We supply protection equipment to sites whose medium-voltage transformers and motors suffer winding damage from switching surges.
We need a free-standing, metal-enclosed three-phase RC snubber filter to stand beside the protected machine.

1. Network: 36 kV, 50 Hz. It may run on with one phase earthed, which puts 36 kV to earth on the others. Insulation level: 170 kV impulse, 70 kV for one minute.
2. Each phase: 0.25 microfarad and 30 ohm, both within 10%, effective on fronts down to 0.2 microseconds.
3. Surges between neighbouring phases must be capped, at discharges up to 10 kA.
4. Losses at most 400 W with all three phases healthy. There is no auxiliary supply.
5. Fault level is 16 kA (40 kA peak), cleared in 0.2 s. The earth path must carry it for 1 s. The feeder clears earth faults within 0.1 s.
6. Outdoors, -25 to 40 C, IP23. External creepage at least 900 mm.
7. At most 1450 mm wide, 2100 mm deep and 2750 mm high over everything, door shut. At most 800 kg.
8. Lines arrive from above on M12 lugs and pull up to 400 N sideways. The earth cable has an M12 lug.
9. Roof seats must accept our spare bushings: hole 74 mm, four M10 on a 123 mm circle.
10. The foundation has four M16 anchors, 1046 mm across by 1120 mm deep.
11. One front door, opening at least 180 degrees, tied into the site's trapped-key system. Under 50 V must remain five minutes after switching off.
12. People pass in front; the back faces fenced ground. An internal arc must vent that way. No arc class is required.
13. It travels assembled by lorry (0.5 g sideways) and is lifted by crane.
14. Volume: 40 a year.

The maker is a general electrical-apparatus firm with cutting, forming, machining, joining, moulding, winding and high-voltage test facilities, and the usual outside foundries, ceramic works, platers, plastics firms and component stockists.

## Design

## What the network asks of each phase

In normal service a phase sees 36/√3 = 20.8 kV. The current is 2π × 50 × 0.25 µF × 20.8 kV = 1.63 A, so nothing here is sized by load current. Four abnormal cases set the sizes:

- **Earth fault elsewhere:** 36 kV stands on a capacitor.
- **Shorted capacitor:** 20.8 kV / 30 ohm = 690 A flows in the resistor for 0.1 s.
- **Steep surge:** the capacitor passes the front, so the resistor sees nearly all of it.
- **Short circuit:** 40 kA peak pushes the conductors apart.

Bare metal at 170 kV needs about 320 mm of air. That figure drives the layout.

## Where the high voltage lives

| Choice | Alternative | Why it loses |
|---|---|---|
| Capacitor on the line side, resistor at earth | Resistor on the line side | Tiers of different phases would need 320 mm between them: 3 × 120 + 2 × 320 = 1000 mm of stack, against 640 mm with 140 mm gaps and barriers |
| Middle phase set 275 mm back, phases 200 mm apart | Three leads in line, 320 mm apart | Inside width 3 × 25 + 4 × 320 = 1355 mm, against 1200; the case exceeds 1450 mm overall |
| Flat conducting ceramic slabs | Wound wire | A 10 µH coil has L/R = 0.33 µs, longer than the 0.2 µs front |
| Folded panels that carry themselves | Tube frame and skins | About 19 m of 40 × 40 × 3 tube adds some 65 kg |
| Lead free of its roof bushing, joined by a braid | Rigid joint | Scatter in posts, cans and walls would load both porcelains |

Current runs from roof bushing through braid and down lead to the capacitor's bushing. The can is the second pole, so it stands on porcelain posts. A cable takes it to one resistor tier, and the three tiers meet at an earthed star bar.

## Twelve elements in a can that breathes

Twelve 3 µF elements in series give 3/12 = 0.25 µF. At 36 kV each carries 3.0 kV against its 3.3 kV rating; ten would be overloaded at 3.6 kV. A 120 Mohm resistor inside drains the can: 30 s × ln(50.9 kV / 50 V) = 208 s.

The can is full of oil, with no gas. Its contents change by an estimated 5 cm³ per kelvin, so from 20 C to -25 C they shrink by 225 cm³. Two broad walls of 1.5 mm stainless follow that by about 1.2 mm on average. The lid is 4 mm, because it also holds the bushing against the lead's pull.

## Thirty ohms that must survive a shorted capacitor

Each slab is 116 × 10 mm in section, with 336 mm between link faces. At 1.75 ohm cm that is 5.1 ohm, so six give 30.4 ohm. The current runs to and fro through neighbouring slabs, which keeps inductance low; I estimate under 1 µH, without the leads and earth path.

A shorted capacitor puts 690² × 30.4 × 0.1 = 1.4 MJ into the 2.3 litres of ceramic between the links. At an estimated 2.2 kJ per litre and kelvin, that is roughly 280 K. The slabs are therefore screwed and clamped on rods, never glued. From 70 C in service they reach 350 C, the very limit of their grade, and about 380 C at 27 ohm: they need more ceramic, and the heat that reaches their glass-epoxy rods has to be calculated.

At 10 kA, 30 ohm alone would develop 300 kV. A limiter of five varistors lies across each resistor and holds it to an estimated 75 kV. A surge between two phases can drive their tiers to opposite signs: 150 kV from slab to slab and 75 kV from frame to frame, where bare metal needs about 280 and 120 mm. Only 85 mm parts the tiers, so they must stand 140 mm apart, which leaves room for error in the estimate, with insulating barriers between them; stack and roof rise by 110 mm. The cans stand at the slabs' voltage, and their barriers, with only some 80 mm of air round the rear edges, must be larger. Two arresters of eight varistors (rated 8 × 5.6 = 44.8 kV) join the middle phase to the outer ones. 36 kV always stands on them, and the usual 0.8 of the rating is 35.8 kV: the disc maker must confirm more, or a ninth disc go in.

## Forces on the leads

Neighbouring leads stand √(200² + 275²) = 340 mm apart. At 40 kA peak over 0.63 m the force is 2×10⁻⁷ × 40 000² / 0.34 × 0.63 = 590 N; I take 600 N. If the can's porcelain took it all as a cantilever, its 40 mm tip would see 213 N m / 5800 mm³ = 37 MPa. A pin under each roof bushing therefore stands in the lead's top with 3 mm of play, and catches it at a fault.

## The case: doors, rain and arcs

Side panels have flanges turned outward, so most bolts are reached from outside. The stack is braced to both side walls for the lorry. Hat-section beams and doublers under the roof spread each bushing's moment.

Two louvred panels in the rear wall have steel rivets on one edge and nylon on the other. An arc's pressure breaks the nylon and they fold open, away from the door. The door swings 267 degrees. Its lock frees the key only with the wall's striker inside it.

## Materials and processes at 40 a year

This volume favours programmed cutting and folding, with tools only where shape demands them.

| Pieces | Material | Process, and what it asks |
|---|---|---|
| Floor, rails, walls, roof, door | Galvanised DX51D, 2 and 3 mm | Laser, brake (vents punched); relieved corners |
| Plinth, tier channels | S235, 2 to 5 mm | Laser, brake, then hot-dip zinc |
| Cans | Stainless 304 | Laser, brake, TIG |
| Posts, braces, bushings | Porcelain | Turned in clay, fired; room for shrinkage scatter |
| Resistor slabs | Silicon carbide ceramic | Pressed, fired, ground, drilled |
| Down leads | Aluminium 6101-T6 | Sawn, drilled, tinned |
| Earth bars, star bar | Copper | Cut, bent where needed, tinned |
| Terminals, bushing caps | Brass | Turned, tinned |
| Barriers, ties | G10 laminate | Routed |
| Bushing core | Wound GRP tube | Sawn, drilled |
| Bushing boots, stress collars, arrester housings | Silicone | Moulded |
| Post feet | Ductile iron | Cast, machined |

Bought: capacitor elements, discharge resistors, varistors, disconnectors, braids, cable lugs, door interlock, lifting eyes, insulating fasteners and standard hardware.

## Order of assembly

1. Weld and galvanise the plinth; bolt on the floor.
2. Fit rails with posts and limiters, then the earth bars.
3. Build each resistor tier in a jig; stack the tiers; add star bar and braces.
4. Solder each capacitor pack under its lid, weld it into its can, solder on the bushing, then flood with oil under vacuum.
5. Mount cans, barriers and cables, then leads and arresters.
6. Bolt on the walls; shim the braces.
7. Lower the roof with its bushings, centre the leads on their pins, and fit the braids through the doorway.
8. Hang and bond the door.

## Check against the brief

| Need | Verdict |
|---|---|
| 36 kV with one phase earthed | Met in the capacitors: 3.0 kV an element, rated 3.3, if none is over 9% below the mean capacitance |
| 170 kV impulse, 70 kV | Impulse not met: gaps below 320 mm; 70 kV to be tested; see below |
| 0.25 µF, 30 ohm | Nominally 0.25 µF, 30.4 ohm; 10% isn't shown until the tolerances of elements and slabs are set; each tier is measured |
| 0.2 µs fronts; surge cap at 10 kA | Fronts to be tested, once the inductance of leads and earth path is added; surge cap not met at 10 kA until tiers and cans are better parted |
| Losses 400 W | Met: 243 W damping + 11 W discharge + 22 W dielectric = 276 W, or some 355 W with both values 10% high; about 550 W while one phase is earthed |
| 16 kA | To be tested, once the leads' force is worked out again for the higher roof; earth link 16 000/120 = 133 A/mm² for 1 s, where PVC-insulated copper bears 143 from 30 C and 136 from 40 C; the earth terminal's 9.4 mm brass neck needs its own sum |
| -25 to 40 C; IP23 | To be tested; louvre mouths are 7 mm |
| Creepage 900 mm | Met: over 970 mm counting radial travel alone |
| Size | To be checked with the wider gaps; 1297 × 1875 × 2485 mm as drawn, with earth stud and key |
| 800 kg | To be added up again with the wider gaps; an estimated 700 kg as drawn; weigh the first |
| M12 terminals, bushing seats, anchors | Met: M12 studs; 74 mm holes, four M10 on 123 mm; anchor holes 1046 × 1120 mm apart |
| 400 N line pull | To be tested; porcelain neck 178 N m / 54 700 mm³ = 3.3 MPa |
| Door 180 degrees; trapped key | Met: 267 degrees; interlock fitted, but the buyer must still give the site's key code |
| Under 50 V in 300 s | Met: 208 s, or 229 s with capacitance 10% high |
| Arc vents to the rear | To be tested |
| Lorry and crane | To be tested; an eye carries 3.4 kN of its 6.9 kN rating for a straight pull, 4.9 kN at 45 degrees |
| 40 a year | The processes suit it; shop hours for 120 cans and 720 slabs are yet to be planned |

These weak spots stay open:

- Some air gaps are only about 180 to 290 mm where bare metal wants 320. The middle lead is sleeved, but only a type test can prove the impulse level. The live parts there must be set 320 mm clear; the layout is still to be worked out, and costs weight and some of the 153 mm of width, 225 mm of depth and 265 mm of height that the brief leaves.
- After an arrester fails and drops its lead, the remaining gap holds service voltage but not an impulse. The arrester must be renewed at once, but nothing outside shows the failure: an indicator must be added.
- If the feeder trips later than 0.1 s, the slabs must be renewed. The same holds if a capacitor shorts while another phase is earthed, as 36 kV gives three times the heat. The network may run so, and the limiters, rated 28 kV, would be overloaded too: more ceramic and longer limiters must be worked out. Longer limiters let more than 75 kV through, so the gaps between tiers and between cans must then be worked out again.
- Nobody may stand behind the case while it is live. The gate to the fenced ground must join the trapped-key system, so that it opens only with the feeder off; the buyer has yet to agree.

## What holds up the release

The model that follows has none of these changes yet. The short gaps, round the live parts, between the tiers and between the cans, hold up its release until they are widened or shielded and the impulse test is passed. So do the slabs, limiters and arresters, until the changes named above are worked out. The gate's lock holds up only switching on.

design.py (build123d, millimetres) builds the pieces and their assembly, and ends with product, the parts list, where each made piece names the folder of its shop programs. Its other words: bodies: what moves as one, the first standing still; joins: how the copies of a body hold; joints: a tree, each at 0 in the pose drawn; after: joints that move first; holds_by: the pair that keeps a setting, or hand, or load; stops: copies that meet at the end of a range; order: each copy with the way it comes from, and how far; show: about six seconds of the product at work; stands: false if it is held, hung or bolted down; mounted: what a wall, door or bench holds; yearly: how many are made in a year; spec: the ratings, loads, sizes and flows of such a product; harnesses: wires and cables with their ends, holds and runs, cut to length; fills: oil, gas, sand, potting or vacuum in a vessel, not drawn. Part 1 of 4:

FILE: design.py
"""Metal-enclosed three-phase RC snubber filter: 36 kV, 0.25 uF and 30 ohm a phase."""

import math
from collections import defaultdict, namedtuple

from build123d import *


UP, DOWN, RIGHT, LEFT, BACK, FRONT = (0, 0, 1), (0, 0, -1), (1, 0, 0), (-1, 0, 0), (0, 1, 0), (0, -1, 0)
SIDES = (-1, 1)
STANDING = (Align.CENTER, Align.CENTER, Align.MIN)
HANGING = (Align.CENTER, Align.CENTER, Align.MAX)
Sheds = namedtuple("Sheds", "core_d tip_d first pitch count edge under over root")  # from below: edge and root are radii, under and over slopes

# Standard parts, by thread
CLEAR = {6: 6.6, 8: 9, 10: 11, 12: 13.5, 16: 17.5}
PITCH = {6: 1, 8: 1.25, 10: 1.5, 12: 1.75, 16: 2}
TAP_DRILL = {6: 5, 8: 6.8, 10: 8.5, 12: 10.2, 16: 14}
RELIEF = {10: (7.7, 5.2, 0.8), 12: (9.4, 6.1, 1)}  # DIN 76 A: diameter, length, radius
EDGE, DRILL_POINT, CENTRE_HOLE = 0.5, 118, 3  # the break on a turned edge or tapped mouth; a drilled hole's floor; a 60 degree centre
FLATS = {6: 10, 8: 13, 10: 16, 12: 18}
HEAD_H = {6: 4, 8: 5.3, 10: 6.4, 12: 7.5}
NUT_H = {6: 5.2, 8: 6.8, 10: 8.4, 12: 10.8}
BUTTON = {6: (10.5, 3.3, 4), 8: (14, 4.4, 5), 10: (17.5, 5.5, 6)}  # head, height, key
FLANGED = {6: (14.2, 1.1, 6.6), 8: (18, 1.2, 8.1)}  # DIN 6921: flange, its rim, height of the head
WASHER = {6: (6.4, 12, 1.6), 8: (8.4, 16, 1.6), 10: (10.5, 20, 2), 12: (13, 24, 2.5), 16: (17, 50, 3)}
CONICAL = {6: (6.4, 14, 1.5), 8: (8.4, 18, 2), 10: (10.5, 23, 2.5), 12: (13, 29, 3)}  # DIN 6796, pressed flat: keeps conductors and insulators tight
SPRING_T, STOP_NUT_H, INSULATING_NUT_H = 0.5, 7, 12
LUG = {6: (3.8, 5.5, 10, 24), 25: (7, 10, 20, 38), 120: (15.5, 21, 35, 70)}  # DIN 46235, by mm2: bore, barrel and its length, reach from the hole
LUG_PALM = {(6, 6): 10, (25, 6): 14, (25, 8): 16, (25, 10): 17, (25, 12): 19, (120, 10): 32}
TIE_MOUNT_W, TIE_MOUNT_H = 19, 4
CLINCH_D, FLUSH_STUD_D, RIVET_NUT_D, RIVET_NUT_HEAD, RIVET_D, RIVET_HOLE = 8.7, 6, 9, 1.5, 5, 5.1
RIVET_NUT_L, RIVET_NUT_PLAIN, RIVET_NUT_BORE = 12, 4, 7.5  # as set, under its head; the stretch that bulges has no thread

# Case
CASE_W, CASE_D, ROOF_Z = 1200, 1800, 1990
WALL_T, DECK_T = 2, 3  # walls and door; floor, rails and roof
PLINTH_W, PLINTH_D, PLINTH_H = 1120, 1730, 125
PLINTH_FLANGE, PLINTH_T = 65, 3
PLINTH_END_BOLTS, PLINTH_END_GAUGE = (-505, 0, 505), 22
PLINTH_SIDE_BOLTS, PLINTH_SIDE_GAUGE = (-729, -243, 243, 729), 45
ANCHOR_D, ANCHOR_Y, ANCHOR_GAUGE = 20, 560, 37  # M16 foundation anchors under washers of 50, each way from the middle
HAND_HOLE_L, HAND_HOLE_H, HAND_HOLE_Z = 160, 70, 55  # in the plinth's sides, for a spanner at each anchor
BEARER_Y, BEARER_T = (470, 1255), 2  # under the capacitors and the resistors
FLOOR_Z = PLINTH_H + DECK_T
SKIRT = 30
WALL_Z, EAVES_Z = FLOOR_Z - SKIRT, ROOF_Z - DECK_T
WALL_H, WALL_RELIEF = EAVES_Z - WALL_Z, 2.5 * WALL_T
PANEL_D = CASE_D / 2  # each side wall is two panels
BAYS = [s * PANEL_D / 2 for s in SIDES]  # the panels' middles, about the case's
FLANGE, SEAM_FLANGE, TOP_FLANGE = 35, 25, 34
FLANGE_GAUGE, SEAM_GAUGE, TOP_GAUGE = 18, 14, 20
ROW_PITCH = 164
ROWS = [125 + ROW_PITCH * i for i in range(12)]
SILL_Z, SILL_H, SILL_L = WALL_Z + 11, 40, PANEL_D - 40
SILL_SCREWS = (-414, -138, 138, 414)  # the outer ones hold the uprights' feet against the wind
REAR_SCREWS = (-480, -160, 160, 480)
SIDE_STUDS, REAR_STUDS, STUD_HOLE = (-330, 330), (-450, 0, 450), 7.5  # flush studs under the roof
ROOF_W, ROOF_D, ROOF_LIP = 1282, 1820, 35
BEAM_L, BEAM_W, BEAM_TOP, BEAM_H, REAR_BEAM_Y = CASE_W - 10, 104, 60, 28, 1200  # hat sections under the roof, 320 clear of bare live metal
LIFT_W, LIFT_T, LIFT_BOLT_Y, LIFT_BOLT_DROP = 80, 32, 25, 65
LIFT_THREADS = {16: (26, 32), 8: (18, 22)}  # tapped and drilled depth
EYE_X, EYE_TURNS = (CASE_W - LIFT_T) / 2, (15, 15, 70, 15)
STIFFENER_L, STIFFENER_W, STIFFENER_TOP, STIFFENER_H = 1720, 102, 60, 20  # hat sections on door and walls
LEFT_STIFFENER_Y, RIGHT_STIFFENER_Y, REAR_STIFFENER_X = 512, 800, CASE_W / 6
BRACE_CHANNEL_W, BRACE_CHANNEL_H = 80, 30  # outside the left wall, behind the brace
BRACE_HOLE, BRACE_SHIM_T = 20, 3  # the brace finds its own place on the wall; the shim's thickness is picked to fill the gap
DOUBLER_W, DOUBLER_D = 220, 166  # under each bushing, between two beams

# Vents in the rear wall, an inlet and an outlet; an arc blows them open, away from the door
VENT_X, VENT_Z, VENT_W, VENT_H, VENT_LAP = 505, (600, 1480), 200, 800, 30
VENT_RIVETS = [(12 - VENT_W / 2, 190 * i) for i in range(-2, 3)]
SHEAR_RIVETS = [(VENT_W / 2 - 15, 300 * i) for i in range(-1, 2)]
FOLD_SLOT_L, FOLD_SLOT_W = 40, 5  # a row beside the steel rivets, along which the panel folds
FOLD_SLOTS = [(25 - VENT_W / 2, 50 * i) for i in range(-7, 8)]
LOUVRE_L, LOUVRE_W, LOUVRE_H, LOUVRE_PITCH, LOUVRE_COUNT = 100, 15, 9, 24, 30  # mouths of 7 bar a finger: IP23

# Rails and insulators
PHASE_PITCH = 200
PHASE_X = (-PHASE_PITCH, 0, PHASE_PITCH)
RAIL_Y, RAIL_L, RAIL_TOP, RAIL_W, RAIL_H = 20, 1738, 108, 160, 20
RAIL_GAUGE, RAIL_SCREWS = 69, [110 + 315 * i for i in range(6)]
RAIL_SPARE_Y = 187
RAIL_Z = FLOOR_Z + RAIL_H
POCKET_D, POCKET_H, INSERT_D, INSERT_H = 36, 22, 28, 19  # fittings, cemented in a jig that holds them in line within 0.5
FOOT_D, FOOT_T, CAP_D, CAP_T, SPACER_FOOT_T = 110, 6, 64, 6, 14
POST_D, POST_L, POST_DRUM = 112, 252, 88
POST_H = FOOT_T + POST_L + CAP_T
POST_Z = RAIL_Z + POST_H
BRACE_D, BRACE_L, BRACE_DRUM = 102, 334, 110
SPACER_D, SPACER_L, SPACER_DRUM = 80, 65, 23
SPACER_H = SPACER_FOOT_T + SPACER_L + CAP_T
POST_RIBS = Sheds(82, 106, first=106, pitch=19, count=8, edge=4.5, under=12, over=20, root=3)
BRACE_RIBS = Sheds(72, BRACE_D, first=131, pitch=23.5, count=9, edge=4.5, under=20, over=20, root=3.5)
SPACER_RIBS = Sheds(68, 84, first=36, pitch=18, count=2, edge=4.5, under=15, over=20, root=2.5)

# Capacitors
CAN_W, CAN_D, CAN_H, CAN_R, CAN_SEAM = 150, 343, 290, 3, 37
CAN_T = 1.5  # thin enough to follow the oil from -40 to 60 C with no void and no set
LID_T = 4  # bears the down lead's pull on the bushing at a fault
CAN_FIX, FRONT_POST_Y, STAGGER = 397, 300, 95
CAN_Y = [FRONT_POST_Y + CAN_FIX / 2 + back for back in (0, STAGGER, 0)]
POLE = 90  # bushing and can stud, each way from the lid's middle
LEAD_Y = [CAN_Y[0] - POLE, CAN_Y[1] + POLE, CAN_Y[2] - POLE]
LID_Z = POST_Z + CAN_H
RATING_W, RATING_H, RATING_T, RATING_Z = 70, 90, 0.5, 228
FILLER_AT, FILLER_D, FILLER_PITCH = (12, -28), 10, 1
PLUG_D, PLUG_T, PLUG_L, PLUG_RING_T = 14, 3, 8, 1  # DIN 908 screw plug on a DIN 7603 ring
BRACKET_W, BRACKET_D, BRACKET_H, BRACKET_T, UPPER_BRACKET = 105, 52, 86, 3, 151
BRACKET_HOLE = (CAN_FIX - CAN_D) / 2
BRACKET_SLOT_L, BRACKET_SLOT_W = 20, 14  # for the weldment's scatter, and to set the lead under its roof bushing
SHELF_Z = POST_Z + UPPER_BRACKET + BRACKET_T
GUSSET_TOE, GUSSET_TOP, GUSSET_HOLE_Y, GUSSET_HOLE_Z = 20, 8, 15, 45
COLLAR_D, COLLAR_TOP_D, COLLAR_H, COLLAR_LIP, CAN_BUSHING_H, CAN_CORE_D = 72, 56, 22, 2, 265, 66
CAN_SHEDS = Sheds(CAN_CORE_D, 112, first=35, pitch=21.5, count=11, edge=3, under=5, over=16, root=3)
COLLAR_FLOOR, COLLAR_BORE, SPIGOT_D, TIP_D, TIP_H, SOLDER_GAP = 6, 36, 48, 40, 12, 0.15  # the porcelain's ground and metallised seats
TERMINAL_D, TERMINAL_H, TERMINAL_NECK, TERMINAL_STUD, TERMINAL_SOCKET = 50, 21, 7, 30, 11
FUNNEL_D, ROD_POINT = 12, 1.5  # the cap's cone catches the rod's point up to 4.5 off the axis
SOLDER_HOLE_D, SOLDER_HOLE_Z = 3, 16.5
CAN_STUD_D, CAN_STUD_BASE, CAN_STUD_H = 30, 4, 30
CAN_STUD_TAIL = 14
ELEMENTS, ELEMENT_W, ELEMENT_T, ELEMENT_H, ELEMENT_R = 12, 134, 25, 215, 12  # in series, for the 36 kV of an earth fault on another phase
SEPARATOR_T, SEPARATOR_LIP = 1, 5  # neighbours' free foil ends are 3.5 kV apart
ELEMENT_PITCH = ELEMENT_T + SEPARATOR_T
BOARD_T, PAD_T, STRAP_T, STRAP_W, STRAP_L = 8, 3, 0.5, 40, 42
WRAP_T, WRAP_H, FOLD_T, FOLD_W = 5, 268, 3, 50  # stands 45 above the foils, and is folded in under them
LINER_W, LINER_L, PACK_SPACER_X = 116, 300, 45
TAB_T, TAB_W, TAB_FOOT, TAB_RISE, TAB_END, CAN_ROD_D, ROD_SOCKET_D = 0.3, 70, 16, 22, 20, 6, 6.1
ROD_COLLAR_D, ROD_COLLAR_T = 16, 3
ROD_SLEEVE_D, ROD_SLEEVE_L, PORCELAIN_BORE = 19, 210, 21  # the sleeve keeps the rod's point within 3.2 of the axis, and ends clear of the solder's heat
PACK_Z = CAN_T + PAD_T + FOLD_T + SEPARATOR_LIP
LINER_Z = CAN_H - LID_T - PAD_T
PACK_L = ELEMENTS * ELEMENT_PITCH - SEPARATOR_T + 2 * BOARD_T
TAB_Z = PACK_Z + ELEMENT_H + TAB_RISE
ROD_END_Z = TAB_Z - 4
BARRIER_X, BARRIER_T, BARRIER_Y, BARRIER_D, BARRIER_Z, BARRIER_H = 110, 5, 295, 450, 331, 464
BARRIER_PAD_W, BARRIER_PAD_T, STANDOFF_D = 26, 4, 16
STANDOFF_L = PHASE_PITCH - BRACKET_W / 2 - BARRIER_PAD_T - BARRIER_X - BARRIER_T / 2
TIE_T, TIE_W, TIE_X, TIE_END, CROSS_STRAP_Y = 6, 44, 24, 16, 256

# Resistor stack
STACK_Y, STACK_FIX = 1288, 340
STACK_POST_Y = [STACK_Y + s * STACK_FIX / 2 for s in SIDES]
TIER_H, TIER_L, TIER_T, TIER_WEB_X, TIER_FLANGE, TIER_TOP_FLANGE = 120, 390, 5, 170, 55, 48
TIER_Z = [POST_Z + (TIER_H + SPACER_H) * i for i in range(3)]
TIER_HOLE = 15  # M10 with room for the scatter of slabs, folds and posts
TIE_ROD_Y, TIE_ROD_Z, TIE_ROD_L = 178, 60, 380
BRACE_RISE, BRACE_FLATS, BRACE_THREAD = 73, 22, 18
BRACE_Z, SPARE_BRACE_Y = TIER_Z[2] + BRACE_RISE, STACK_Y - PANEL_D  # the right front panel has a spare hole, which a bolt shuts
BRACE_STUD_L = CASE_W / 2 - BRACE_SHIM_T - FOOT_T - BRACE_L - CAP_T - TIER_WEB_X - TIER_T
# Six slabs of 5 ohm make a phase, with under 1 uH. They warm by 280 K in the 0.1 s that it takes to clear a shorted capacitor
SLABS, SLAB_PITCH, SLAB_L, SLAB_H, SLAB_T, SLAB_R = 6, 40, 380, 116, 10, 12
SLAB_X = [(i - (SLABS - 1) / 2) * SLAB_PITCH for i in range(SLABS)]
SLAB_GAP, SLAB_FACE = SLAB_PITCH - SLAB_T, SLAB_X[-1] + SLAB_T / 2  # between two slabs; from the middle to the outermost face
STEATITE_TUBE, BOND_TUBE, END_SPACER_L = (6.5, 12), (7, 10), TIER_WEB_X - SLAB_FACE
LINK_REACH, LINK_END, BLOCK_W = 34, 12, 20  # a joint's screw, above or below the tie rod; the metal beyond a hole; a slab link's width
HIGH_Z, LOW_Z = TIE_ROD_Z + LINK_REACH, TIE_ROD_Z - LINK_REACH
LINK_Z = (HIGH_Z, HIGH_Z, LOW_Z, LOW_Z, HIGH_Z)  # rear and front in turn, so that no two screws face each other
LINK_T, LINK_W, LINK_BOW = 1.5, 30, 18
FEED_T, FEED_Y = 3, 228  # the cable's bolt, in front of the tier's middle
BONDED_SLAB = len(LINK_Z) // 2
BOND_W, BOND_Y, BOND_GAP = 20, 130, 50  # the left channel's bond bolt, and the strap's way round the first link
STAR_X, STAR_Y, STAR_T, STAR_W, STAR_LUG_Z, STAR_END, STAR_SLOT = 140, 152, 5, 30, 440, 15, 12
STAR_SPACER_L = TIER_WEB_X - STAR_X - STAR_T

# Arresters
ARRESTER_Y = 1025
ARRESTER_SHEDS = Sheds(50, 102, first=29, pitch=25.5, count=13, edge=2, under=3, over=20, root=4)
SADDLE_T, SADDLE_W, SADDLE_END, SADDLE_R, SADDLE_RIM, SADDLE_WALL, SADDLE_DRAFT = 12, 104, 45, 36, 22, 8, 2
SADDLE_MOUTH = (-30, -12)  # where the rim rises, from the arrester's axis
POST_TIE_T, POST_TIE_W = 4, 20
SADDLE_Z = TIER_Z[2] + TIER_H + SPACER_FOOT_T + POST_L + CAP_T + POST_TIE_T
ARRESTER_Z = SADDLE_Z + SADDLE_T
VARISTORS, VARISTOR_D, VARISTOR_H, ELECTRODE_H, ELECTRODE_RIM, CORE_D = 8, 36, 35, 35, 6, 42
DISC_D, DISC_BORE, DISC_T, DISC_H, DISC_SEAT_T = 35.5, 18.3, 2, 2.2, 5  # DIN 2093 A 35.5, 2.8 high when free: 5 kN on the column
ARRESTER_H = 2 * (ELECTRODE_H + DISC_SEAT_T) + VARISTORS * VARISTOR_H + DISC_H
ELECTRODE_D, ELECTRODE_THREAD, ELECTRODE_DRILLED = 49, 18, 24
STUD_DEPTH, DISCONNECTOR_H, DISCONNECTOR_STUD = 15, 20, 16
DISCONNECTOR_D, DISCONNECTOR_SEAT_D, DISCONNECTOR_CONE = 46, 28, 11
STRIP_T, BRIDGE_W, BRIDGE_EYE_D, BRIDGE_LINK_W, HOOK_REACH, HOOK_DROP = 3, 20, 28, 18, 20, 28
LINK_DROP, LINK_JOGGLE = 17, (34, 54)  # the bridge link passes under its nut, and rises behind it
TAP_W, TAP_T, TAP_PALM_D, TAP_EYE_D = 10, 5, 20, 16
TAP_L = 400  # the flexible lead goes on from its eye, and is too short to reach anything once it is thrown off
GUARD_T, GUARD_GRIP, GUARD_DEPTH, GUARD_BORE, GUARD_REACH, ARRESTER_WIRE_D = 4, 0.6, 18, 21, 55, 9  # the boot over a disconnector's stud and lug
BRIDGE_Z = ARRESTER_Z + ARRESTER_H + NUT_H[10]

# Limiters: a short arrester across each resistor, behind its can's rear post. It holds can and tier to 75 kV at 10 kA
LIMITER_VARISTORS, LIMITER_BEHIND = 5, 110
LIMITER_H = ARRESTER_H - (VARISTORS - LIMITER_VARISTORS) * VARISTOR_H
LIMITER_Y = [y + CAN_FIX / 2 + LIMITER_BEHIND for y in CAN_Y]
LIMITER_SHEDS = ARRESTER_SHEDS._replace(tip_d=72, count=9)
LIMITER_STRAP_T, LIMITER_STRAP_W, LIMITER_STRAP_END, LIMITER_JOGGLE = 2, 25, 14, (45, 75)

# Roof bushings, from the roof's top. Seat to EN 50180 for 250 A: hole 74, four M10 on 123
ROOF_HOLE, STEM_D, STEM_L, BUSHING_FLANGE_D, CLAMP_CIRCLE, CLAMP_STUD_D = 74, 70, 91, 111, 123, 10
CLAMP_BOLTS = [(CLAMP_CIRCLE / 2 * math.cos(math.radians(a)), CLAMP_CIRCLE / 2 * math.sin(math.radians(a))) for a in (45, 135, 225, 315)]
RUBBER_T, RUBBER_SQUEEZED = 3, 2.5  # flange gasket and cap seal
GASKET_D, GASKET_STOP_BORE = 92, 101
BUSHING_FLANGE_Z, CUSHION_T, CLAMP_T, CLAMP_BORE, CLAMP_LUG_D, NECK_D = 15.5, 1, 12, 93, 26, 83  # the bore clears a neck that has fired 3% large
BUSHING_H, BUSHING_CAP_H, SLEEVE_NUT_H, ROD_TOP = 418, 16, 27, 495
BUSHING_SHEDS = Sheds(NECK_D, 170, first=84, pitch=29.5, count=11, edge=4, under=2, over=10, root=5)
CONE_D, CONE_Z, CONE_R, HEAD_D, HEAD_BORE = 120, 388, 30, 50, 14  # where the top shed turns up toward the head
CORE_TUBE_D, CORE_END, FERRULE_D, FERRULE_H, FERRULE_FLATS = 28, -335, 26, 15, 24
CORE_SOCKET_D, FERRULE_SPIGOT_D, FERRULE_SPIGOT_L, FERRULE_THREAD, FERRULE_DRILLED = 20, 19.9, 35, 22, 28
FERRULE_TOP, ROD_FOOT = FERRULE_H + FERRULE_SPIGOT_L, CORE_END + FERRULE_SPIGOT_L - 18
ROD_D, CORE_BORE, ROD_THREADS = 12, 12.5, (ROD_FOOT + 22, BUSHING_H + 8)  # where the rod's two threads run out
BUSHING_CAP_D, BUSHING_CAP_BORE, SEAL_RECESS_D, CAP_SEAL_D = 54, 12.5, 43, 36
SLEEVE_NUT_FLATS, SLEEVE_COLLAR_D, SLEEVE_COLLAR_T = 20, 26, 4
CORE_TOP, BORE_TOP, STEM_BORE = 375, 390, 33  # resin fills the room round and over the core, and so takes up the porcelain's 3% of scatter
BOOT_DISC, BOOT_D, BOOT_TUBE_D, BOOT_HUB_D, BOOT_HUB_H = -222, 88, 34, 37, 32
WELL_D, WELL_H = 52, 70  # a dry skirt in the stem's end
WELL_Z = WELL_H - STEM_L
STRESS_SHEDS = Sheds(82, 150, first=-53, pitch=16, count=3, edge=1.5, under=1, over=4, root=2)  # with the well, 720 of creepage under the roof
STRESS_END, STRESS_GRIP = -58, 1
PIN_D, PIN_L, PIN_TIP, PIN_BORE = 10, 18, 4, 16  # stands free in the down lead, and only catches it at a fault

# Down leads
LEAD_W, LEAD_T, LEAD_R = 25, 20, 3
LEAD_THREAD, LEAD_DRILLED, LEAD_SOCKET = 24, 30, 17
LEAD_SHIM = (12.1, 18, 1)  # DIN 988; its thickness is picked so that the lead stands square when it is tight
LEAD_GAP = 4  # under the ferrule, for the scatter in height of posts, can and walls
LEAD_Z = LID_Z + CAN_BUSHING_H + TERMINAL_H + TERMINAL_NECK + NUT_H[12] + LEAD_SHIM[2]
LEAD_TOP = ROOF_Z + CORE_END - FERRULE_H - LEAD_GAP
TAP_Z = (1212, 1607, 1212)
TAP_CLAMP_H, TAP_CLAMP_T, TAP_PLAY, TAP_RISE, TAP_END = 28, 3, 0.2, 23, 10
SLEEVE_Z, SLEEVE_L = 1010, 580
BRAID_W, BRAID_T, BRAID_R, BRAID_END, BRAID_PALM, BRAID_BOW = 20, 4, 3, 7.5, 12.5, 36  # 50 mm2, behind each lead's top, from its ferrule
FERRULE_BOLT_Z, LEAD_BOLT_Z, BRAID_THREAD, BRAID_DRILLED = 7, 1576, 13.5, 16.5  # the braid's bolts; the middle one ends on its lead's tap bolt
BRAID_Z = ROOF_Z + CORE_END - FERRULE_H + FERRULE_BOLT_Z

# Earth
EARTH_W, EARTH_T, EARTH_Y, EARTH_STUD_Z = 30, 5, 1778, 165
EARTH_FLATS, EARTH_COLLAR_T, EARTH_OUT, EARTH_IN = 30, 8, 52, 24  # the terminal, from the wall's outer face
BRANCH_X, BRANCH_Y, BRANCH_LUG_Z, BRANCH_JOGGLE = PHASE_PITCH / 2, 1150, 165, (55, 25)  # between two rails; the joggle, from the earth bar
EARTH_SCREW_X, BRANCH_SCREWS, LAP_STUD_D = 500, (1210, 1480), 10

HINGE_X, DOOR_SWING = -636, 267
HINGE_Z = [ROWS[i] + ROW_PITCH / 2 for i in (0, 5, 10)]
HINGE_PIN_D, HINGE_PIN_L, HINGE_PLAY = 8, 100, 0.4
KNUCKLE_H, KNUCKLE_WRAP, LEAF_T, LEAF_L, LEAF_STUDS, SHIM_T = 51, 285, 3, 29, (13, 39), 1
LEAF_STUD_X, CRANK_STUD_X, CRANK_L = -CASE_W / 2 - FLANGE_GAUGE - HINGE_X, 28, 40
THRUST_T = WASHER[HINGE_PIN_D][2]
HINGE_Y = WALL_T + SHIM_T + LEAF_T + HINGE_PIN_D / 2
HINGE_RELIEF = 0.3  # the hinge side is still this far off its nuts when the lock side lands, so that a push can't lever on the hinges
OVERSWING = math.degrees(HINGE_RELIEF / (CASE_W / 2 + FLANGE_GAUGE - HINGE_X))
DOOR_GAP, DOOR_LEFT, DOOR_RIGHT, DOOR_TOP, DOOR_FOLD = 3, -630, 635, 1952, 16
DOOR_FACE = -DOOR_GAP - WALL_T
CAPTIVE_D, CAPTIVE_H, CAPTIVE_HEAD_D, CAPTIVE_TRAVEL = 14, 17, 10, 11  # a door screw crosses its rivet nut's plain bore, and then takes 5.5 of thread
DRIP_ANGLE, HINGE_NOTCH = 15, 3
SEAL_T, SEAL_W, SEAL_END, SEAL_HOLE, SILL_SEAL_W = 4, 21, 18, 16, 16
STIFFENER_X = 380
LOCK_X, LOCK_Z, LOCK_W, LOCK_DEPTH, LOCK_D, LOCK_HOLE = 556, HINGE_Z[1], 68, 80, 40, 41  # inside the door; only its boss and key show
LOCK_FLANGE_T, LOCK_STUD_Z = 4, 50
LOCK_BOLT_Y, LOCK_BOLT_T, LOCK_BOLT_W, LOCK_BOLT_REACH, LOCK_PLAY = 60, 8, 16, 30, 3  # it turns while the door only lies on its seals
STRIKER_T, STRIKER_Y, STRIKER_L, STRIKER_W, STRIKER_H = 3, 40, 95, 28, 36  # inside the right wall
STRIKER_STUDS, STRIKER_DROP = (97, 123), 23
BUFFER_D, BUFFER_H = 30, 25  # lands on the left wall's stiffener
AJAR = math.radians(270 - DOOR_SWING + OVERSWING)
BUFFER_X = HINGE_X + BUFFER_D / 2 + (HINGE_X + (HINGE_Y - DOOR_FACE + BUFFER_H) * math.cos(AJAR) + CASE_W / 2 + WALL_T + STIFFENER_H) / math.sin(AJAR)
DOOR_BOND, WALL_BOND = (-592, 420), (44, 970)  # x, z on the door; y, z on the left wall
BOND_TIE, BOND_WIRE_D = 70, 4.6


# ---------------------------------------------------------------- sketches and features

def facing(spot, way):
    """A place at spot whose z points along way."""
    return Plane(origin=spot, z_dir=way).location


def outline(corners, plane=Plane.XY):
    """A face through corners (u, v) or (u, v, radius)."""
    points, turns = [Vector(c[0], c[1]) for c in corners], []
    for i, (corner, p) in enumerate(zip(corners, points)):
        if len(corner) < 3:
            turns.append((p, p, p))
            continue
        a, b = (points[i - 1] - p).normalized(), (points[(i + 1) % len(points)] - p).normalized()
        half, r = math.acos(a.dot(b)) / 2, corner[2]
        turns.append((p + a * (r / math.tan(half)), p + (a + b).normalized() * (r / math.sin(half) - r), p + b * (r / math.tan(half))))
    with BuildSketch(plane) as sketch:
        with BuildLine():
            for i, (start, middle, end) in enumerate(turns):
                if (turns[i - 1][2] - start).length > 1e-6:
                    Line(turns[i - 1][2], start)
                if start != end:
                    ThreePointArc(start, middle, end)
        make_face()
    return sketch.sketch


def folded(path, t, plane, radius=None):
    """The section of sheet t thick along a middle line; bends have an inside radius of t unless another is given."""
    points, inside, left, right = [Vector(*p) for p in path], radius or t, [], []
    ways = [(b - a).normalized() for a, b in zip(points, points[1:])]
    for i, p in enumerate(points):
        a, b = ways[max(i - 1, 0)], ways[min(i, len(ways) - 1)]
        out, turn = Vector(-a.Y - b.Y, a.X + b.X) * (t / 2 / (1 + a.dot(b))), a.cross(b).Z
        for side, q, sign in ((left, p + out, 1), (right, p - out, -1)):
            side.append((q.X, q.Y, inside + t * (turn * sign < 0)) if 0 < i < len(ways) else (q.X, q.Y))
    return outline(left + right[::-1], plane)


def sheds(row):
    """Corners of a row of sheds, from below."""
    core_d, tip_d, first, pitch, count, edge, under, over, root = row
    a, b, middle = math.radians(under), math.radians(over), tip_d / 2 - edge
    beyond = (edge / math.cos(a) + edge / math.cos(b)) / (math.tan(a) + math.tan(b))
    reach, corners = middle + beyond - core_d / 2, []
    for i in range(count):
        z = first + i * pitch + edge / math.cos(b) - beyond * math.tan(b)
        corners += [(core_d / 2, z - reach * math.tan(a), root), (middle + beyond, z, edge), (core_d / 2, z + reach * math.tan(b), root)]
    return corners


def turned(corners, mode=Mode.ADD, at=Location()):
    """Revolves the profile (radius, z) about the z of at."""
    revolve(outline(corners, Plane(at * Plane.XZ.location)), Axis.Z.located(at), mode=mode)


def stud(d, shoulder, tip, relieved=True):
    """Corners of a threaded stud, from its shoulder to the axis: relief or run-out, thread, and a chamfer to below the thread's root."""
    (neck, length, radius), way, r = RELIEF[d], math.copysign(1, tip - shoulder), d / 2
    depth = r - neck / 2
    ramp = depth / math.tan(math.radians(30))
    root = [(neck / 2, shoulder, radius), (neck / 2, shoulder + way * (length - ramp)), (r, shoulder + way * length)] if relieved else [(r, shoulder, EDGE)]
    return [*root, (r, tip - way * depth), (neck / 2, tip), (0, tip)]


def double_stud(d, flats, height, below, above, relieved=True):
    """A hexagon from z = 0 with a stud at each end."""
    with BuildPart() as part:
        hexagon(flats, height)
        turned([*stud(d, 0, -below)[::-1], (flats / 2 - 1, 0), (flats / 2 - 1, height), *stud(d, height, height + above, relieved)])
    return part.part


def bore(d, start, end):
    """Corners of a through hole with both mouths broken."""
    way = math.copysign(EDGE, end - start)
    return [(d / 2 + EDGE, start), (d / 2, start + way), (d / 2, end - way), (d / 2 + EDGE, end)]


def drilled(d, depth):
    """Corners of a drilled hole's floor at depth, from its wall to its point."""
    return [(d / 2, depth), (0, depth + d / 2 / math.tan(math.radians(DRILL_POINT / 2)))]


def tapped(d, thread, depth):
    """Corners of a blind tapped hole along z, from its mouth at z = 0 to its point."""
    return [(d / 2 + EDGE, 0), (d / 2, EDGE), (d / 2, thread), (TAP_DRILL[d] / 2, thread), *drilled(TAP_DRILL[d], depth)]


def holes(d, spots, way=UP, reach=8):
    """Holes along way, reaching to both sides of each spot."""
    with Locations(*[facing(spot, way) for spot in spots]):
        Cylinder(d / 2, 2 * reach, mode=Mode.SUBTRACT)


def hexagon(flats, height, z=0):
    """A hexagon with both ends chamfered."""
    corner = flats / math.sqrt(3)
    bevel = (corner - flats / 2) * 0.8
    with BuildSketch(Plane.XY.offset(z)) as sketch:
        RegularPolygon(corner, 6)
    extrude(sketch.sketch, height)
    cone = [(0, z), (flats / 2 + 0.05, z), (corner + 0.05, z + bevel), (corner + 0.05, z + height - bevel), (flats / 2 + 0.05, z + height), (0, z + height)]
    revolve(outline(cone, Plane.XZ), Axis.Z, mode=Mode.INTERSECT)


def ring(inside, outside, height):
    with BuildPart() as part:
        Cylinder(outside / 2, height, align=STANDING)
        Hole(inside / 2)
    return part.part


def tray(w, d, t, lip):
    """A sheet with four lips folded down and relieved corners; the middle of its top is the origin."""
    relief = 2.5 * t
    for span, length, ears, plane in ((w, d, d - 2 * t - 1, Plane.XZ), (d, w, w, Plane.YZ)):
        u = (span - t) / 2
        extrude(folded([(-u, -lip), (-u, -t / 2), (u, -t / 2), (u, -lip)], t, plane), length / 2 - relief, both=True)
        for s in SIDES:
            extrude(outline([(s * u - t / 2, -lip), (s * u + t / 2, -lip), (s * u + t / 2, -relief), (s * u - t / 2, -relief)], plane), ears / 2, both=True)


# ---------------------------------------------------------------- base

def plinth_channel(length, tongues, t=PLINTH_T):
    """A channel along x, its back at y = 0. Tongues carry its web into the channels that it meets."""
    m, cope = t / 2, PLINTH_FLANGE if tongues else 0
    path = [(PLINTH_FLANGE, m), (m, m), (m, PLINTH_H - m), (PLINTH_FLANGE, PLINTH_H - m)]
    extrude(folded(path, t, Plane.YZ), length / 2 - cope, both=True)
    if tongues:
        with Locations((0, m, PLINTH_H / 2)):
            Box(length - 2 * PLINTH_T, t, PLINTH_H - 5 * PLINTH_T)


def make_plinth_end():
    with BuildPart() as part:
        plinth_channel(PLINTH_W, tongues=False)
        holes(CLEAR[8], [(x, PLINTH_END_GAUGE, PLINTH_H) for x in PLINTH_END_BOLTS])
    return part.part


def make_plinth_side():
    with BuildPart() as part:
        plinth_channel(PLINTH_D, tongues=True)
        holes(CLEAR[8], [(x, PLINTH_SIDE_GAUGE, PLINTH_H) for x in PLINTH_SIDE_BOLTS])
        holes(ANCHOR_D, [(s * ANCHOR_Y, ANCHOR_GAUGE, 0) for s in SIDES])
        with BuildSketch(Plane.XZ):
            with Locations(*[(s * ANCHOR_Y, HAND_HOLE_Z) for s in SIDES]):
                RectangleRounded(HAND_HOLE_L, HAND_HOLE_H, 20)
        extrude(amount=-PLINTH_T, mode=Mode.SUBTRACT)
    return part.part


def make_plinth_bearer():
    with BuildPart() as part:
        plinth_channel(PLINTH_W, tongues=True, t=BEARER_T)
    return part.part


# Holes in the floor, about the case's middle
FLOOR_BOLTS = [(x, s * (PLINTH_D / 2 - PLINTH_END_GAUGE)) for s in SIDES for x in PLINTH_END_BOLTS]
FLOOR_BOLTS += [(s * (PLINTH_W / 2 - PLINTH_SIDE_GAUGE), y) for s in SIDES for y in PLINTH_SIDE_BOLTS]
RAIL_NUTS = [(x + s * RAIL_GAUGE, y - PANEL_D) for x in PHASE_X for s in SIDES for y in RAIL_SCREWS]
EARTH_NUTS = [(EARTH_SCREW_X, EARTH_Y - PANEL_D)] + [(BRANCH_X, y - PANEL_D) for y in BRANCH_SCREWS]
EARTH_LAP = (BRANCH_X, EARTH_Y - PANEL_D)
SKIRT_NUTS = [bay + y for bay in BAYS for y in SILL_SCREWS]


def make_floor_pan():
    with BuildPart() as part:
        tray(CASE_W, CASE_D, DECK_T, SKIRT)
        holes(CLEAR[8], [(x, y, 0) for x, y in FLOOR_BOLTS])
        holes(CLINCH_D, [(x, y, 0) for x, y in RAIL_NUTS + EARTH_NUTS])
        holes(LAP_STUD_D, [(*EARTH_LAP, 0)])
        holes(CLINCH_D, [(s * CASE_W / 2, y, SILL_Z - FLOOR_Z) for s in SIDES for y in SKIRT_NUTS], RIGHT)
        holes(CLINCH_D, [(x, CASE_D / 2, SILL_Z - FLOOR_Z) for x in REAR_SCREWS], BACK)
    return part.part


def hat(width, top, height, t, plane):
    m, x = t / 2, (top - t) / 2
    return folded([(-width / 2, m), (-x, m), (-x, height - m), (x, height - m), (x, m), (width / 2, m)], t, plane)


def rail(posts, limiter):
    """A hat section from y = 0, with a hole for each post and for the limiter."""
    with BuildPart() as part:
        extrude(hat(RAIL_W, RAIL_TOP, RAIL_H, DECK_T, Plane.XZ), RAIL_L, dir=BACK)
        holes(CLEAR[12], [(0, y - RAIL_Y, RAIL_H) for y in (RAIL_SPARE_Y, *posts)])
        holes(CLEAR[10], [(0, limiter - RAIL_Y, RAIL_H)])
        holes(CLEAR[6], [(s * RAIL_GAUGE, y - RAIL_Y, 0) for s in SIDES for y in RAIL_SCREWS])
    return part.part


RAIL_POSTS = [[y + s * CAN_FIX / 2 for s in SIDES] + (STACK_POST_Y if x else []) for x, y in zip(PHASE_X, CAN_Y)]


def make_outer_rail():
    return rail(RAIL_POSTS[0], LIMITER_Y[0])


def make_middle_rail():
    return rail(RAIL_POSTS[1], LIMITER_Y[1])


def make_earth_bar():
    """Lies along the rear wall and turns up the right wall, which is x = 0."""
    m, rise = EARTH_T / 2, EARTH_STUD_Z - FLOOR_Z
    with BuildPart() as part:
        path = [(BRANCH_X - EARTH_W / 2 - CASE_W / 2, m), (-m, m), (-m, rise + 20)]
        extrude(folded(path, EARTH_T, Plane.XZ), EARTH_W / 2, both=True)
        holes(CLEAR[LAP_STUD_D], [(BRANCH_X - CASE_W / 2, 0, 0)])
        holes(CLEAR[6], [(EARTH_SCREW_X - CASE_W / 2, 0, 0)])
        holes(CLEAR[12], [(0, 0, rise)], RIGHT)
    return part.part


def make_earth_terminal():
    """Its hexagon lies on the wall at z = 0, and is the seat for an M12 cable lug, which the full shank centres."""
    return double_stud(12, EARTH_FLATS, EARTH_COLLAR_T, EARTH_IN, EARTH_OUT - EARTH_COLLAR_T, relieved=False)


def make_earth_branch():
    """From its upturned lug at y = 0 back to a lap over the earth bar."""
    m, rise, lap = EARTH_T / 2, BRANCH_LUG_Z - FLOOR_Z, EARTH_Y - BRANCH_Y
    with BuildPart() as part:
        path = [(m, rise + EARTH_W / 2), (m, m), (lap - BRANCH_JOGGLE[0], m), (lap - BRANCH_JOGGLE[1], EARTH_T + m), (lap + EARTH_W / 2, EARTH_T + m)]
        extrude(folded(path, EARTH_T, Plane.YZ), EARTH_W / 2, both=True)
        holes(CLEAR[6], [(0, y - BRANCH_Y, EARTH_T) for y in BRANCH_SCREWS])
        holes(CLEAR[LAP_STUD_D], [(0, lap, EARTH_T)])
        holes(CLEAR[10], [(0, 0, rise)], BACK)
    return part.part


# ---------------------------------------------------------------- walls and roof

# The flange at a panel's upright edge, by its place about the case's middle: width, gauge and hole
UPRIGHTS = {-PANEL_D: (FLANGE, FLANGE_GAUGE, RIVET_NUT_D), 0: (SEAM_FLANGE, SEAM_GAUGE, CLEAR[6]), PANEL_D: (FLANGE, FLANGE_GAUGE, CLEAR[8])}


def side_panel(side, bay):
    """A panel of the left (-1) or right (1) wall, between two uprights; its inner face is x = 0, its flanges point outward."""
    m, front, rear = WALL_T / 2, bay - PANEL_D / 2, bay + PANEL_D / 2
    plan = [(side * UPRIGHTS[front][0], front + m), (side * m, front + m), (side * m, rear - m), (side * UPRIGHTS[rear][0], rear - m)]
    extrude(folded(plan, WALL_T, Plane.XY), WALL_H - WALL_RELIEF, dir=UP)
    eaves = [(side * m, WALL_H - 2 * WALL_RELIEF), (side * m, WALL_H - m), (side * TOP_FLANGE, WALL_H - m)]
    extrude(folded(eaves, WALL_T, Plane.XZ.offset(-front - WALL_RELIEF)), rear - front - 2 * WALL_RELIEF, dir=BACK)
    for y in (front, rear):
        _, gauge, d = UPRIGHTS[y]
        holes(d, [(side * gauge, y, z - WALL_Z) for z in ROWS], BACK)
    holes(CLEAR[6], [(0, bay + y, SILL_Z - WALL_Z) for y in SILL_SCREWS], RIGHT)
    holes(CLEAR[8], [(0, bay + s * LIFT_BOLT_Y, WALL_H - LIFT_BOLT_DROP) for s in SIDES], RIGHT)
    holes(STUD_HOLE, [(side * TOP_GAUGE, bay + y, WALL_H) for y in SIDE_STUDS])
    if bay == BAYS[1]:
        holes(BRACE_HOLE, [(0, STACK_Y - PANEL_D, BRACE_Z - WALL_Z)], RIGHT)


def make_left_front_panel():
    with BuildPart() as part:
        side_panel(-1, BAYS[0])
        # Flush studs for the hinges and the door's earth wire
        holes(FLUSH_STUD_D, [(-FLANGE_GAUGE, -PANEL_D, z - dz - WALL_Z) for z in HINGE_Z for dz in LEAF_STUDS], BACK)
        holes(FLUSH_STUD_D, [(0, WALL_BOND[0] - PANEL_D, WALL_BOND[1] - WALL_Z)], RIGHT)
    return part.part


def make_left_rear_panel():
    with BuildPart() as part:
        side_panel(-1, BAYS[1])
    return part.part


def make_right_front_panel():
    with BuildPart() as part:
        side_panel(1, BAYS[0])
        holes(CLEAR[12], [(0, SPARE_BRACE_Y - PANEL_D, BRACE_Z - WALL_Z)], RIGHT)
        holes(FLUSH_STUD_D, [(0, y - PANEL_D, LOCK_Z - STRIKER_DROP - WALL_Z) for y in STRIKER_STUDS], RIGHT)  # for the lock's striker
    return part.part


def make_right_rear_panel():
    with BuildPart() as part:
        side_panel(1, BAYS[1])
        holes(CLEAR[12], [(0, EARTH_Y - PANEL_D, EARTH_STUD_Z - WALL_Z)], RIGHT)
    return part.part


def make_rear_wall():
    """Its inner face is y = 0."""
    m = WALL_T / 2
    with BuildPart() as part:
        with Locations((0, m, 0)):
            Box(CASE_W + 2 * FLANGE, WALL_T, WALL_H - WALL_RELIEF, align=STANDING)
        eaves = [(m, WALL_H - 2 * WALL_RELIEF), (m, WALL_H - m), (-TOP_FLANGE, WALL_H - m)]
        extrude(folded(eaves, WALL_T, Plane.YZ), CASE_W / 2 - WALL_RELIEF, both=True)
        holes(CLEAR[8], [(s * (CASE_W / 2 + FLANGE_GAUGE), 0, z - WALL_Z) for s in SIDES for z in ROWS], BACK)
        holes(CLEAR[6], [(x, 0, SILL_Z - WALL_Z) for x in REAR_SCREWS], BACK)
        holes(STUD_HOLE, [(x, -TOP_GAUGE, WALL_H) for x in REAR_STUDS])
        with BuildSketch(Plane.XZ):
            with Locations(*[(VENT_X, z - WALL_Z) for z in VENT_Z]):
                RectangleRounded(VENT_W - 2 * VENT_LAP, VENT_H - 2 * VENT_LAP, 8)
        extrude(amount=-WALL_T, mode=Mode.SUBTRACT)
        holes(RIVET_HOLE, [(VENT_X - u, 0, z + v - WALL_Z) for z in VENT_Z for u, v in VENT_RIVETS + SHEAR_RIVETS], BACK)
    return part.part


def louvre():
    """The room under one hood, which is open toward -y and falls to its other three sides."""
    x, y = LOUVRE_L / 2, LOUVRE_W / 2
    with BuildPart() as part:
        extrude(outline([(-y, 0), (y, 0), (-y, LOUVRE_H)], Plane.YZ), x, both=True)
        extrude(outline([(-x, 0), (x, 0), (x - LOUVRE_H, LOUVRE_H), (LOUVRE_H - x, LOUVRE_H)], Plane.XZ), y, both=True, mode=Mode.INTERSECT)
    return part.part


def make_vent_panel():
    """Lies on the rear wall at z = 0. At about 0.1 bar its nylon rivets let go, and it folds open along its slots."""
    hood = louvre()
    with BuildPart() as part:
        with BuildSketch():
            Rectangle(VENT_W, VENT_H)
            with Locations(*FOLD_SLOTS):
                Rectangle(FOLD_SLOT_W, FOLD_SLOT_L, mode=Mode.SUBTRACT)
        extrude(amount=WALL_T)
        for z, mode in ((WALL_T, Mode.ADD), (0, Mode.SUBTRACT)):
            with Locations((0, 0, z)), GridLocations(0, LOUVRE_PITCH, 1, LOUVRE_COUNT):
                add(hood, mode=mode)
        holes(RIVET_HOLE, [(x, y, 0) for x, y in VENT_RIVETS])
        holes(CLEAR[6], [(x, y, 0) for x, y in SHEAR_RIVETS])
    return part.part


def make_wall_stiffener():
    with BuildPart() as part:
        extrude(hat(STIFFENER_W, STIFFENER_TOP, STIFFENER_H, WALL_T, Plane.XY), STIFFENER_L / 2, both=True)
    return part.part


def make_brace_channel():
    """Its back lies on the wall at y = 0."""
    x, m = (BRACE_CHANNEL_W - DECK_T) / 2, DECK_T / 2
    with BuildPart() as part:
        extrude(folded([(-x, BRACE_CHANNEL_H), (-x, m), (x, m), (x, BRACE_CHANNEL_H)], DECK_T, Plane.XY), STIFFENER_L / 2, both=True)
        holes(BRACE_HOLE, [(0, 0, BRACE_Z - LOCK_Z)], BACK)
    return part.part


def make_sill_strip():
    with BuildPart() as part:
        Box(WALL_T, SILL_L, SILL_H, align=STANDING)
        holes(CLEAR[6], [(0, y, SILL_Z - WALL_Z) for y in SILL_SCREWS], RIGHT)
    return part.part


ROOF_STUDS = [(s * (CASE_W / 2 + TOP_GAUGE), bay + y) for s in SIDES for bay in BAYS for y in SIDE_STUDS]
ROOF_STUDS += [(x, CASE_D / 2 - TOP_GAUGE) for x in REAR_STUDS]
EYES = [(s * EYE_X, bay) for s in SIDES for bay in BAYS]

def make_roof():
    seats = [(x, y - PANEL_D) for x, y in zip(PHASE_X, LEAD_Y)]
    with BuildPart() as part:
        tray(ROOF_W, ROOF_D, DECK_T, ROOF_LIP)
        holes(ROOF_HOLE, [(x, y, 0) for x, y in seats])
        holes(CLAMP_STUD_D, [(x + u, y + v, 0) for x, y in seats for u, v in CLAMP_BOLTS])  # filled by pressed studs, so that no rain passes the gasket by
        holes(CLEAR[16], [(x, y, 0) for x, y in EYES])
        holes(FLUSH_STUD_D, [(x, y, 0) for x, y in ROOF_STUDS])
    return part.part


BEAM_Y = [LEAD_Y[0] + (i - 0.5) * (LEAD_Y[1] - LEAD_Y[0]) for i in range(3)] + [REAR_BEAM_Y]


def make_roof_beam():
    """One lies on each side of each bushing, and takes its weight and the pull of its line to the walls."""
    with BuildPart() as part:
        extrude(hat(BEAM_W, BEAM_TOP, BEAM_H, WALL_T, Plane.YZ), BEAM_L / 2, both=True)
    return part.part


def make_roof_doubler():
    """Carries a bushing's bending moment out to the beams."""
    with BuildPart() as part:
        with BuildSketch():
            RectangleRounded(DOUBLER_W, DOUBLER_D, 20)
        extrude(amount=DECK_T)
        Hole(ROOF_HOLE / 2)
    return part.part


LIFT_HOLES = [(16, (0, 0, 0), DOWN), *[(8, (LIFT_T / 2, s * LIFT_BOLT_Y, -LIFT_BOLT_DROP), LEFT) for s in SIDES]]  # thread, mouth and way in


def make_lifting_bracket():
    """A block under the roof (z = 0) that takes an eye's pull straight into the wall."""
    with BuildPart() as part:
        Box(LIFT_T, LIFT_W, LIFT_W, align=HANGING)
        for d, mouth, way in LIFT_HOLES:
            turned([(0, 0), *tapped(d, *LIFT_THREADS[d])], Mode.SUBTRACT, at=facing(mouth, way))
    return part.part


# ---------------------------------------------------------------- door

DOOR_SCREWS = [(s * (CASE_W / 2 + FLANGE_GAUGE), z) for s in SIDES for z in ROWS]
DOOR_STUDS = [(HINGE_X + CRANK_STUD_X, z + dz) for z in HINGE_Z for dz in LEAF_STUDS]
LOCK_STUDS = [(LOCK_X, LOCK_Z + s * LOCK_STUD_Z) for s in SIDES]


def door_blank(screw_hole):
    """Its inner face is y = 0, the lock is at z = 0; top and bottom fold outward and down, so that rain runs off."""
    m, drop = WALL_T / 2, (DOOR_FOLD - WALL_T / 2) * math.tan(math.radians(DRIP_ANGLE))
    low, high = WALL_Z - LOCK_Z + m, DOOR_TOP - LOCK_Z - m
    with BuildPart() as part:
        path = [(-DOOR_FOLD, low - drop), (-m, low), (-m, high), (-DOOR_FOLD, high - drop)]
        extrude(folded(path, WALL_T, Plane.YZ.offset(DOOR_LEFT)), DOOR_RIGHT - DOOR_LEFT, dir=RIGHT)
        with BuildSketch(Plane.XZ):
            with Locations(*[(DOOR_LEFT, z - LOCK_Z) for z in HINGE_Z]):
                RectangleRounded(2 * HINGE_NOTCH, 2 * (KNUCKLE_H + HINGE_NOTCH), 2)
        extrude(amount=WALL_T, mode=Mode.SUBTRACT)
        for d, spots in ((screw_hole, DOOR_SCREWS), (FLUSH_STUD_D, [*DOOR_STUDS, *LOCK_STUDS, DOOR_BOND]), (LOCK_HOLE, [(LOCK_X, LOCK_Z)]), (CLEAR[8], [(BUFFER_X, LOCK_Z)])):
            holes(d, [(x, 0, z - LOCK_Z) for x, z in spots], BACK)
    return part.part


def make_door():
    """The holes of the press-in screws are reamed to size."""
    return door_blank(RIVET_NUT_D)


def make_door_seal():
    with BuildPart() as part:
        Box(SEAL_W, SEAL_T, ROWS[-1] - ROWS[0] + 2 * SEAL_END)
        holes(SEAL_HOLE, [(0, 0, z - LOCK_Z) for z in ROWS], BACK)
    return part.part


def make_sill_seal():
    """Stops short of the upright seals, so that spray from the eaves drains out."""
    with BuildPart() as part:
        Box(CASE_W, SEAL_T, SILL_SEAL_W)
    return part.part


def knuckle(inside, start):
    """The section of a knuckle that is rolled clockwise from the angle start."""
    radii = (inside / 2, inside / 2 + LEAF_T)
    with BuildSketch() as sketch:
        with BuildLine():
            inner, outer = (CenterArc((0, 0), r, start, -KNUCKLE_WRAP) for r in radii)
            for end in (0, 1):
                Line(inner @ end, outer @ end)
        make_face()
    return sketch.sketch


def make_hinge_leaf():
    """Behind the wall's flange, rolled tight round its pin on z; the door rests on z = 0."""
    face = -HINGE_PIN_D / 2
    with BuildPart() as part:
        with BuildSketch(Plane.XY.offset(-THRUST_T)):
            add(knuckle(HINGE_PIN_D, -90))
            with Locations((0, face)):
                Rectangle(LEAF_L, LEAF_T, align=(Align.MIN, Align.MAX))
        extrude(amount=THRUST_T - KNUCKLE_H)
        holes(CLEAR[6], [(LEAF_STUD_X, face, -z) for z in LEAF_STUDS], BACK, reach=LEAF_T)
    return part.part


def make_hinge_shim():
    """Holds the leaf off the flange, so that the crank can swing past."""
    with BuildPart() as part:
        with BuildSketch():
            RectangleRounded(2 * (LEAF_L - LEAF_STUD_X), KNUCKLE_H - 2 * THRUST_T, 2)
        extrude(amount=SHIM_T)
        holes(CLEAR[6], [(0, z - sum(LEAF_STUDS) / 2, 0) for z in LEAF_STUDS])
    return part.part


def make_hinge_crank():
    """Reaches round the flange's edge to the door's outer face."""
    inside = HINGE_PIN_D + HINGE_PLAY
    x, y = -(inside + LEAF_T) / 2, DOOR_FACE - HINGE_Y - LEAF_T / 2
    with BuildPart() as part:
        with BuildSketch():
            add(knuckle(inside, 180))
            add(folded([(x, 0), (x, y), (CRANK_L, y)], LEAF_T, Plane.XY))
        extrude(amount=KNUCKLE_H)
        holes(CLEAR[6], [(CRANK_STUD_X, y, z) for z in LEAF_STUDS], BACK)
    return part.part


def make_lock_striker():
    """An angle on the wall at x = 0. Its level leg enters the lock and frees the key, whose bolt then turns into the notch."""
    m, notch = STRIKER_T / 2, LOCK_X + LOCK_BOLT_REACH + 2 - CASE_W / 2
    with BuildPart() as part:
        extrude(folded([(-m, -STRIKER_H), (-m, 0), (-STRIKER_W, 0)], STRIKER_T, Plane.XZ), STRIKER_L, dir=BACK)
        with BuildSketch():
            with Locations((notch, LOCK_BOLT_Y - STRIKER_Y)):
                RectangleRounded(STRIKER_W, LOCK_BOLT_T + 2 * LOCK_PLAY, 2, align=(Align.MAX, Align.CENTER))
        extrude(amount=STRIKER_T, both=True, mode=Mode.SUBTRACT)
        holes(CLEAR[6], [(0, y - STRIKER_Y, -STRIKER_DROP) for y in STRIKER_STUDS], RIGHT)
    return part.part


# ---------------------------------------------------------------- support insulators

def support_porcelain(d, length, drum, ribs):
    """A plain drum, ribs above it, and a pocket for a fitting in each end."""
    core, r = ribs.core_d / 2, POCKET_D / 2
    with BuildPart() as part:
        turned([(0, POCKET_H), (r, POCKET_H, 3), (r, 0), (d / 2, 0, 4), (d / 2, drum, 8), (core, drum + (d / 2 - core) * 0.45, 2.5),
                *sheds(ribs), (core, length, 2), (r, length), (r, length - POCKET_H, 3), (0, length - POCKET_H)])
    return part.part


def make_post_porcelain():
    return support_porcelain(POST_D, POST_L, POST_DRUM, POST_RIBS)


def make_brace_porcelain():
    return support_porcelain(BRACE_D, BRACE_L, BRACE_DRUM, BRACE_RIBS)


def make_tier_porcelain():
    return support_porcelain(SPACER_D, SPACER_L, SPACER_DRUM, SPACER_RIBS)


BOSS = [(INSERT_D / 2 - 2, 0, 1), (INSERT_D / 2 - 2, INSERT_H - 8), (INSERT_D / 2, INSERT_H - 4), (INSERT_D / 2, INSERT_H, 1)]


def fitting(flange_d, flange_t, thread, seat_d):
    """A flange from z = 0 down, with a waisted boss above it that keys into the cement; tapped through."""
    with BuildPart() as part:
        turned([(seat_d / 2, -flange_t), (flange_d / 2, -3), (flange_d / 2, 0), *BOSS, *bore(thread, INSERT_H, -flange_t)])
    return part.part


def make_post_foot():
    return fitting(FOOT_D, FOOT_T, 12, FOOT_D - 2)


def make_post_cap():
    return fitting(CAP_D, CAP_T, 10, CAP_D - 6)


def make_tier_foot():
    return fitting(CAP_D, SPACER_FOOT_T, 10, 44)


def make_cement_bed():
    with BuildPart() as part:
        turned([(POCKET_D / 2, 0), *BOSS, (0, INSERT_H), (0, POCKET_H), (POCKET_D / 2, POCKET_H, 3)])
    return part.part
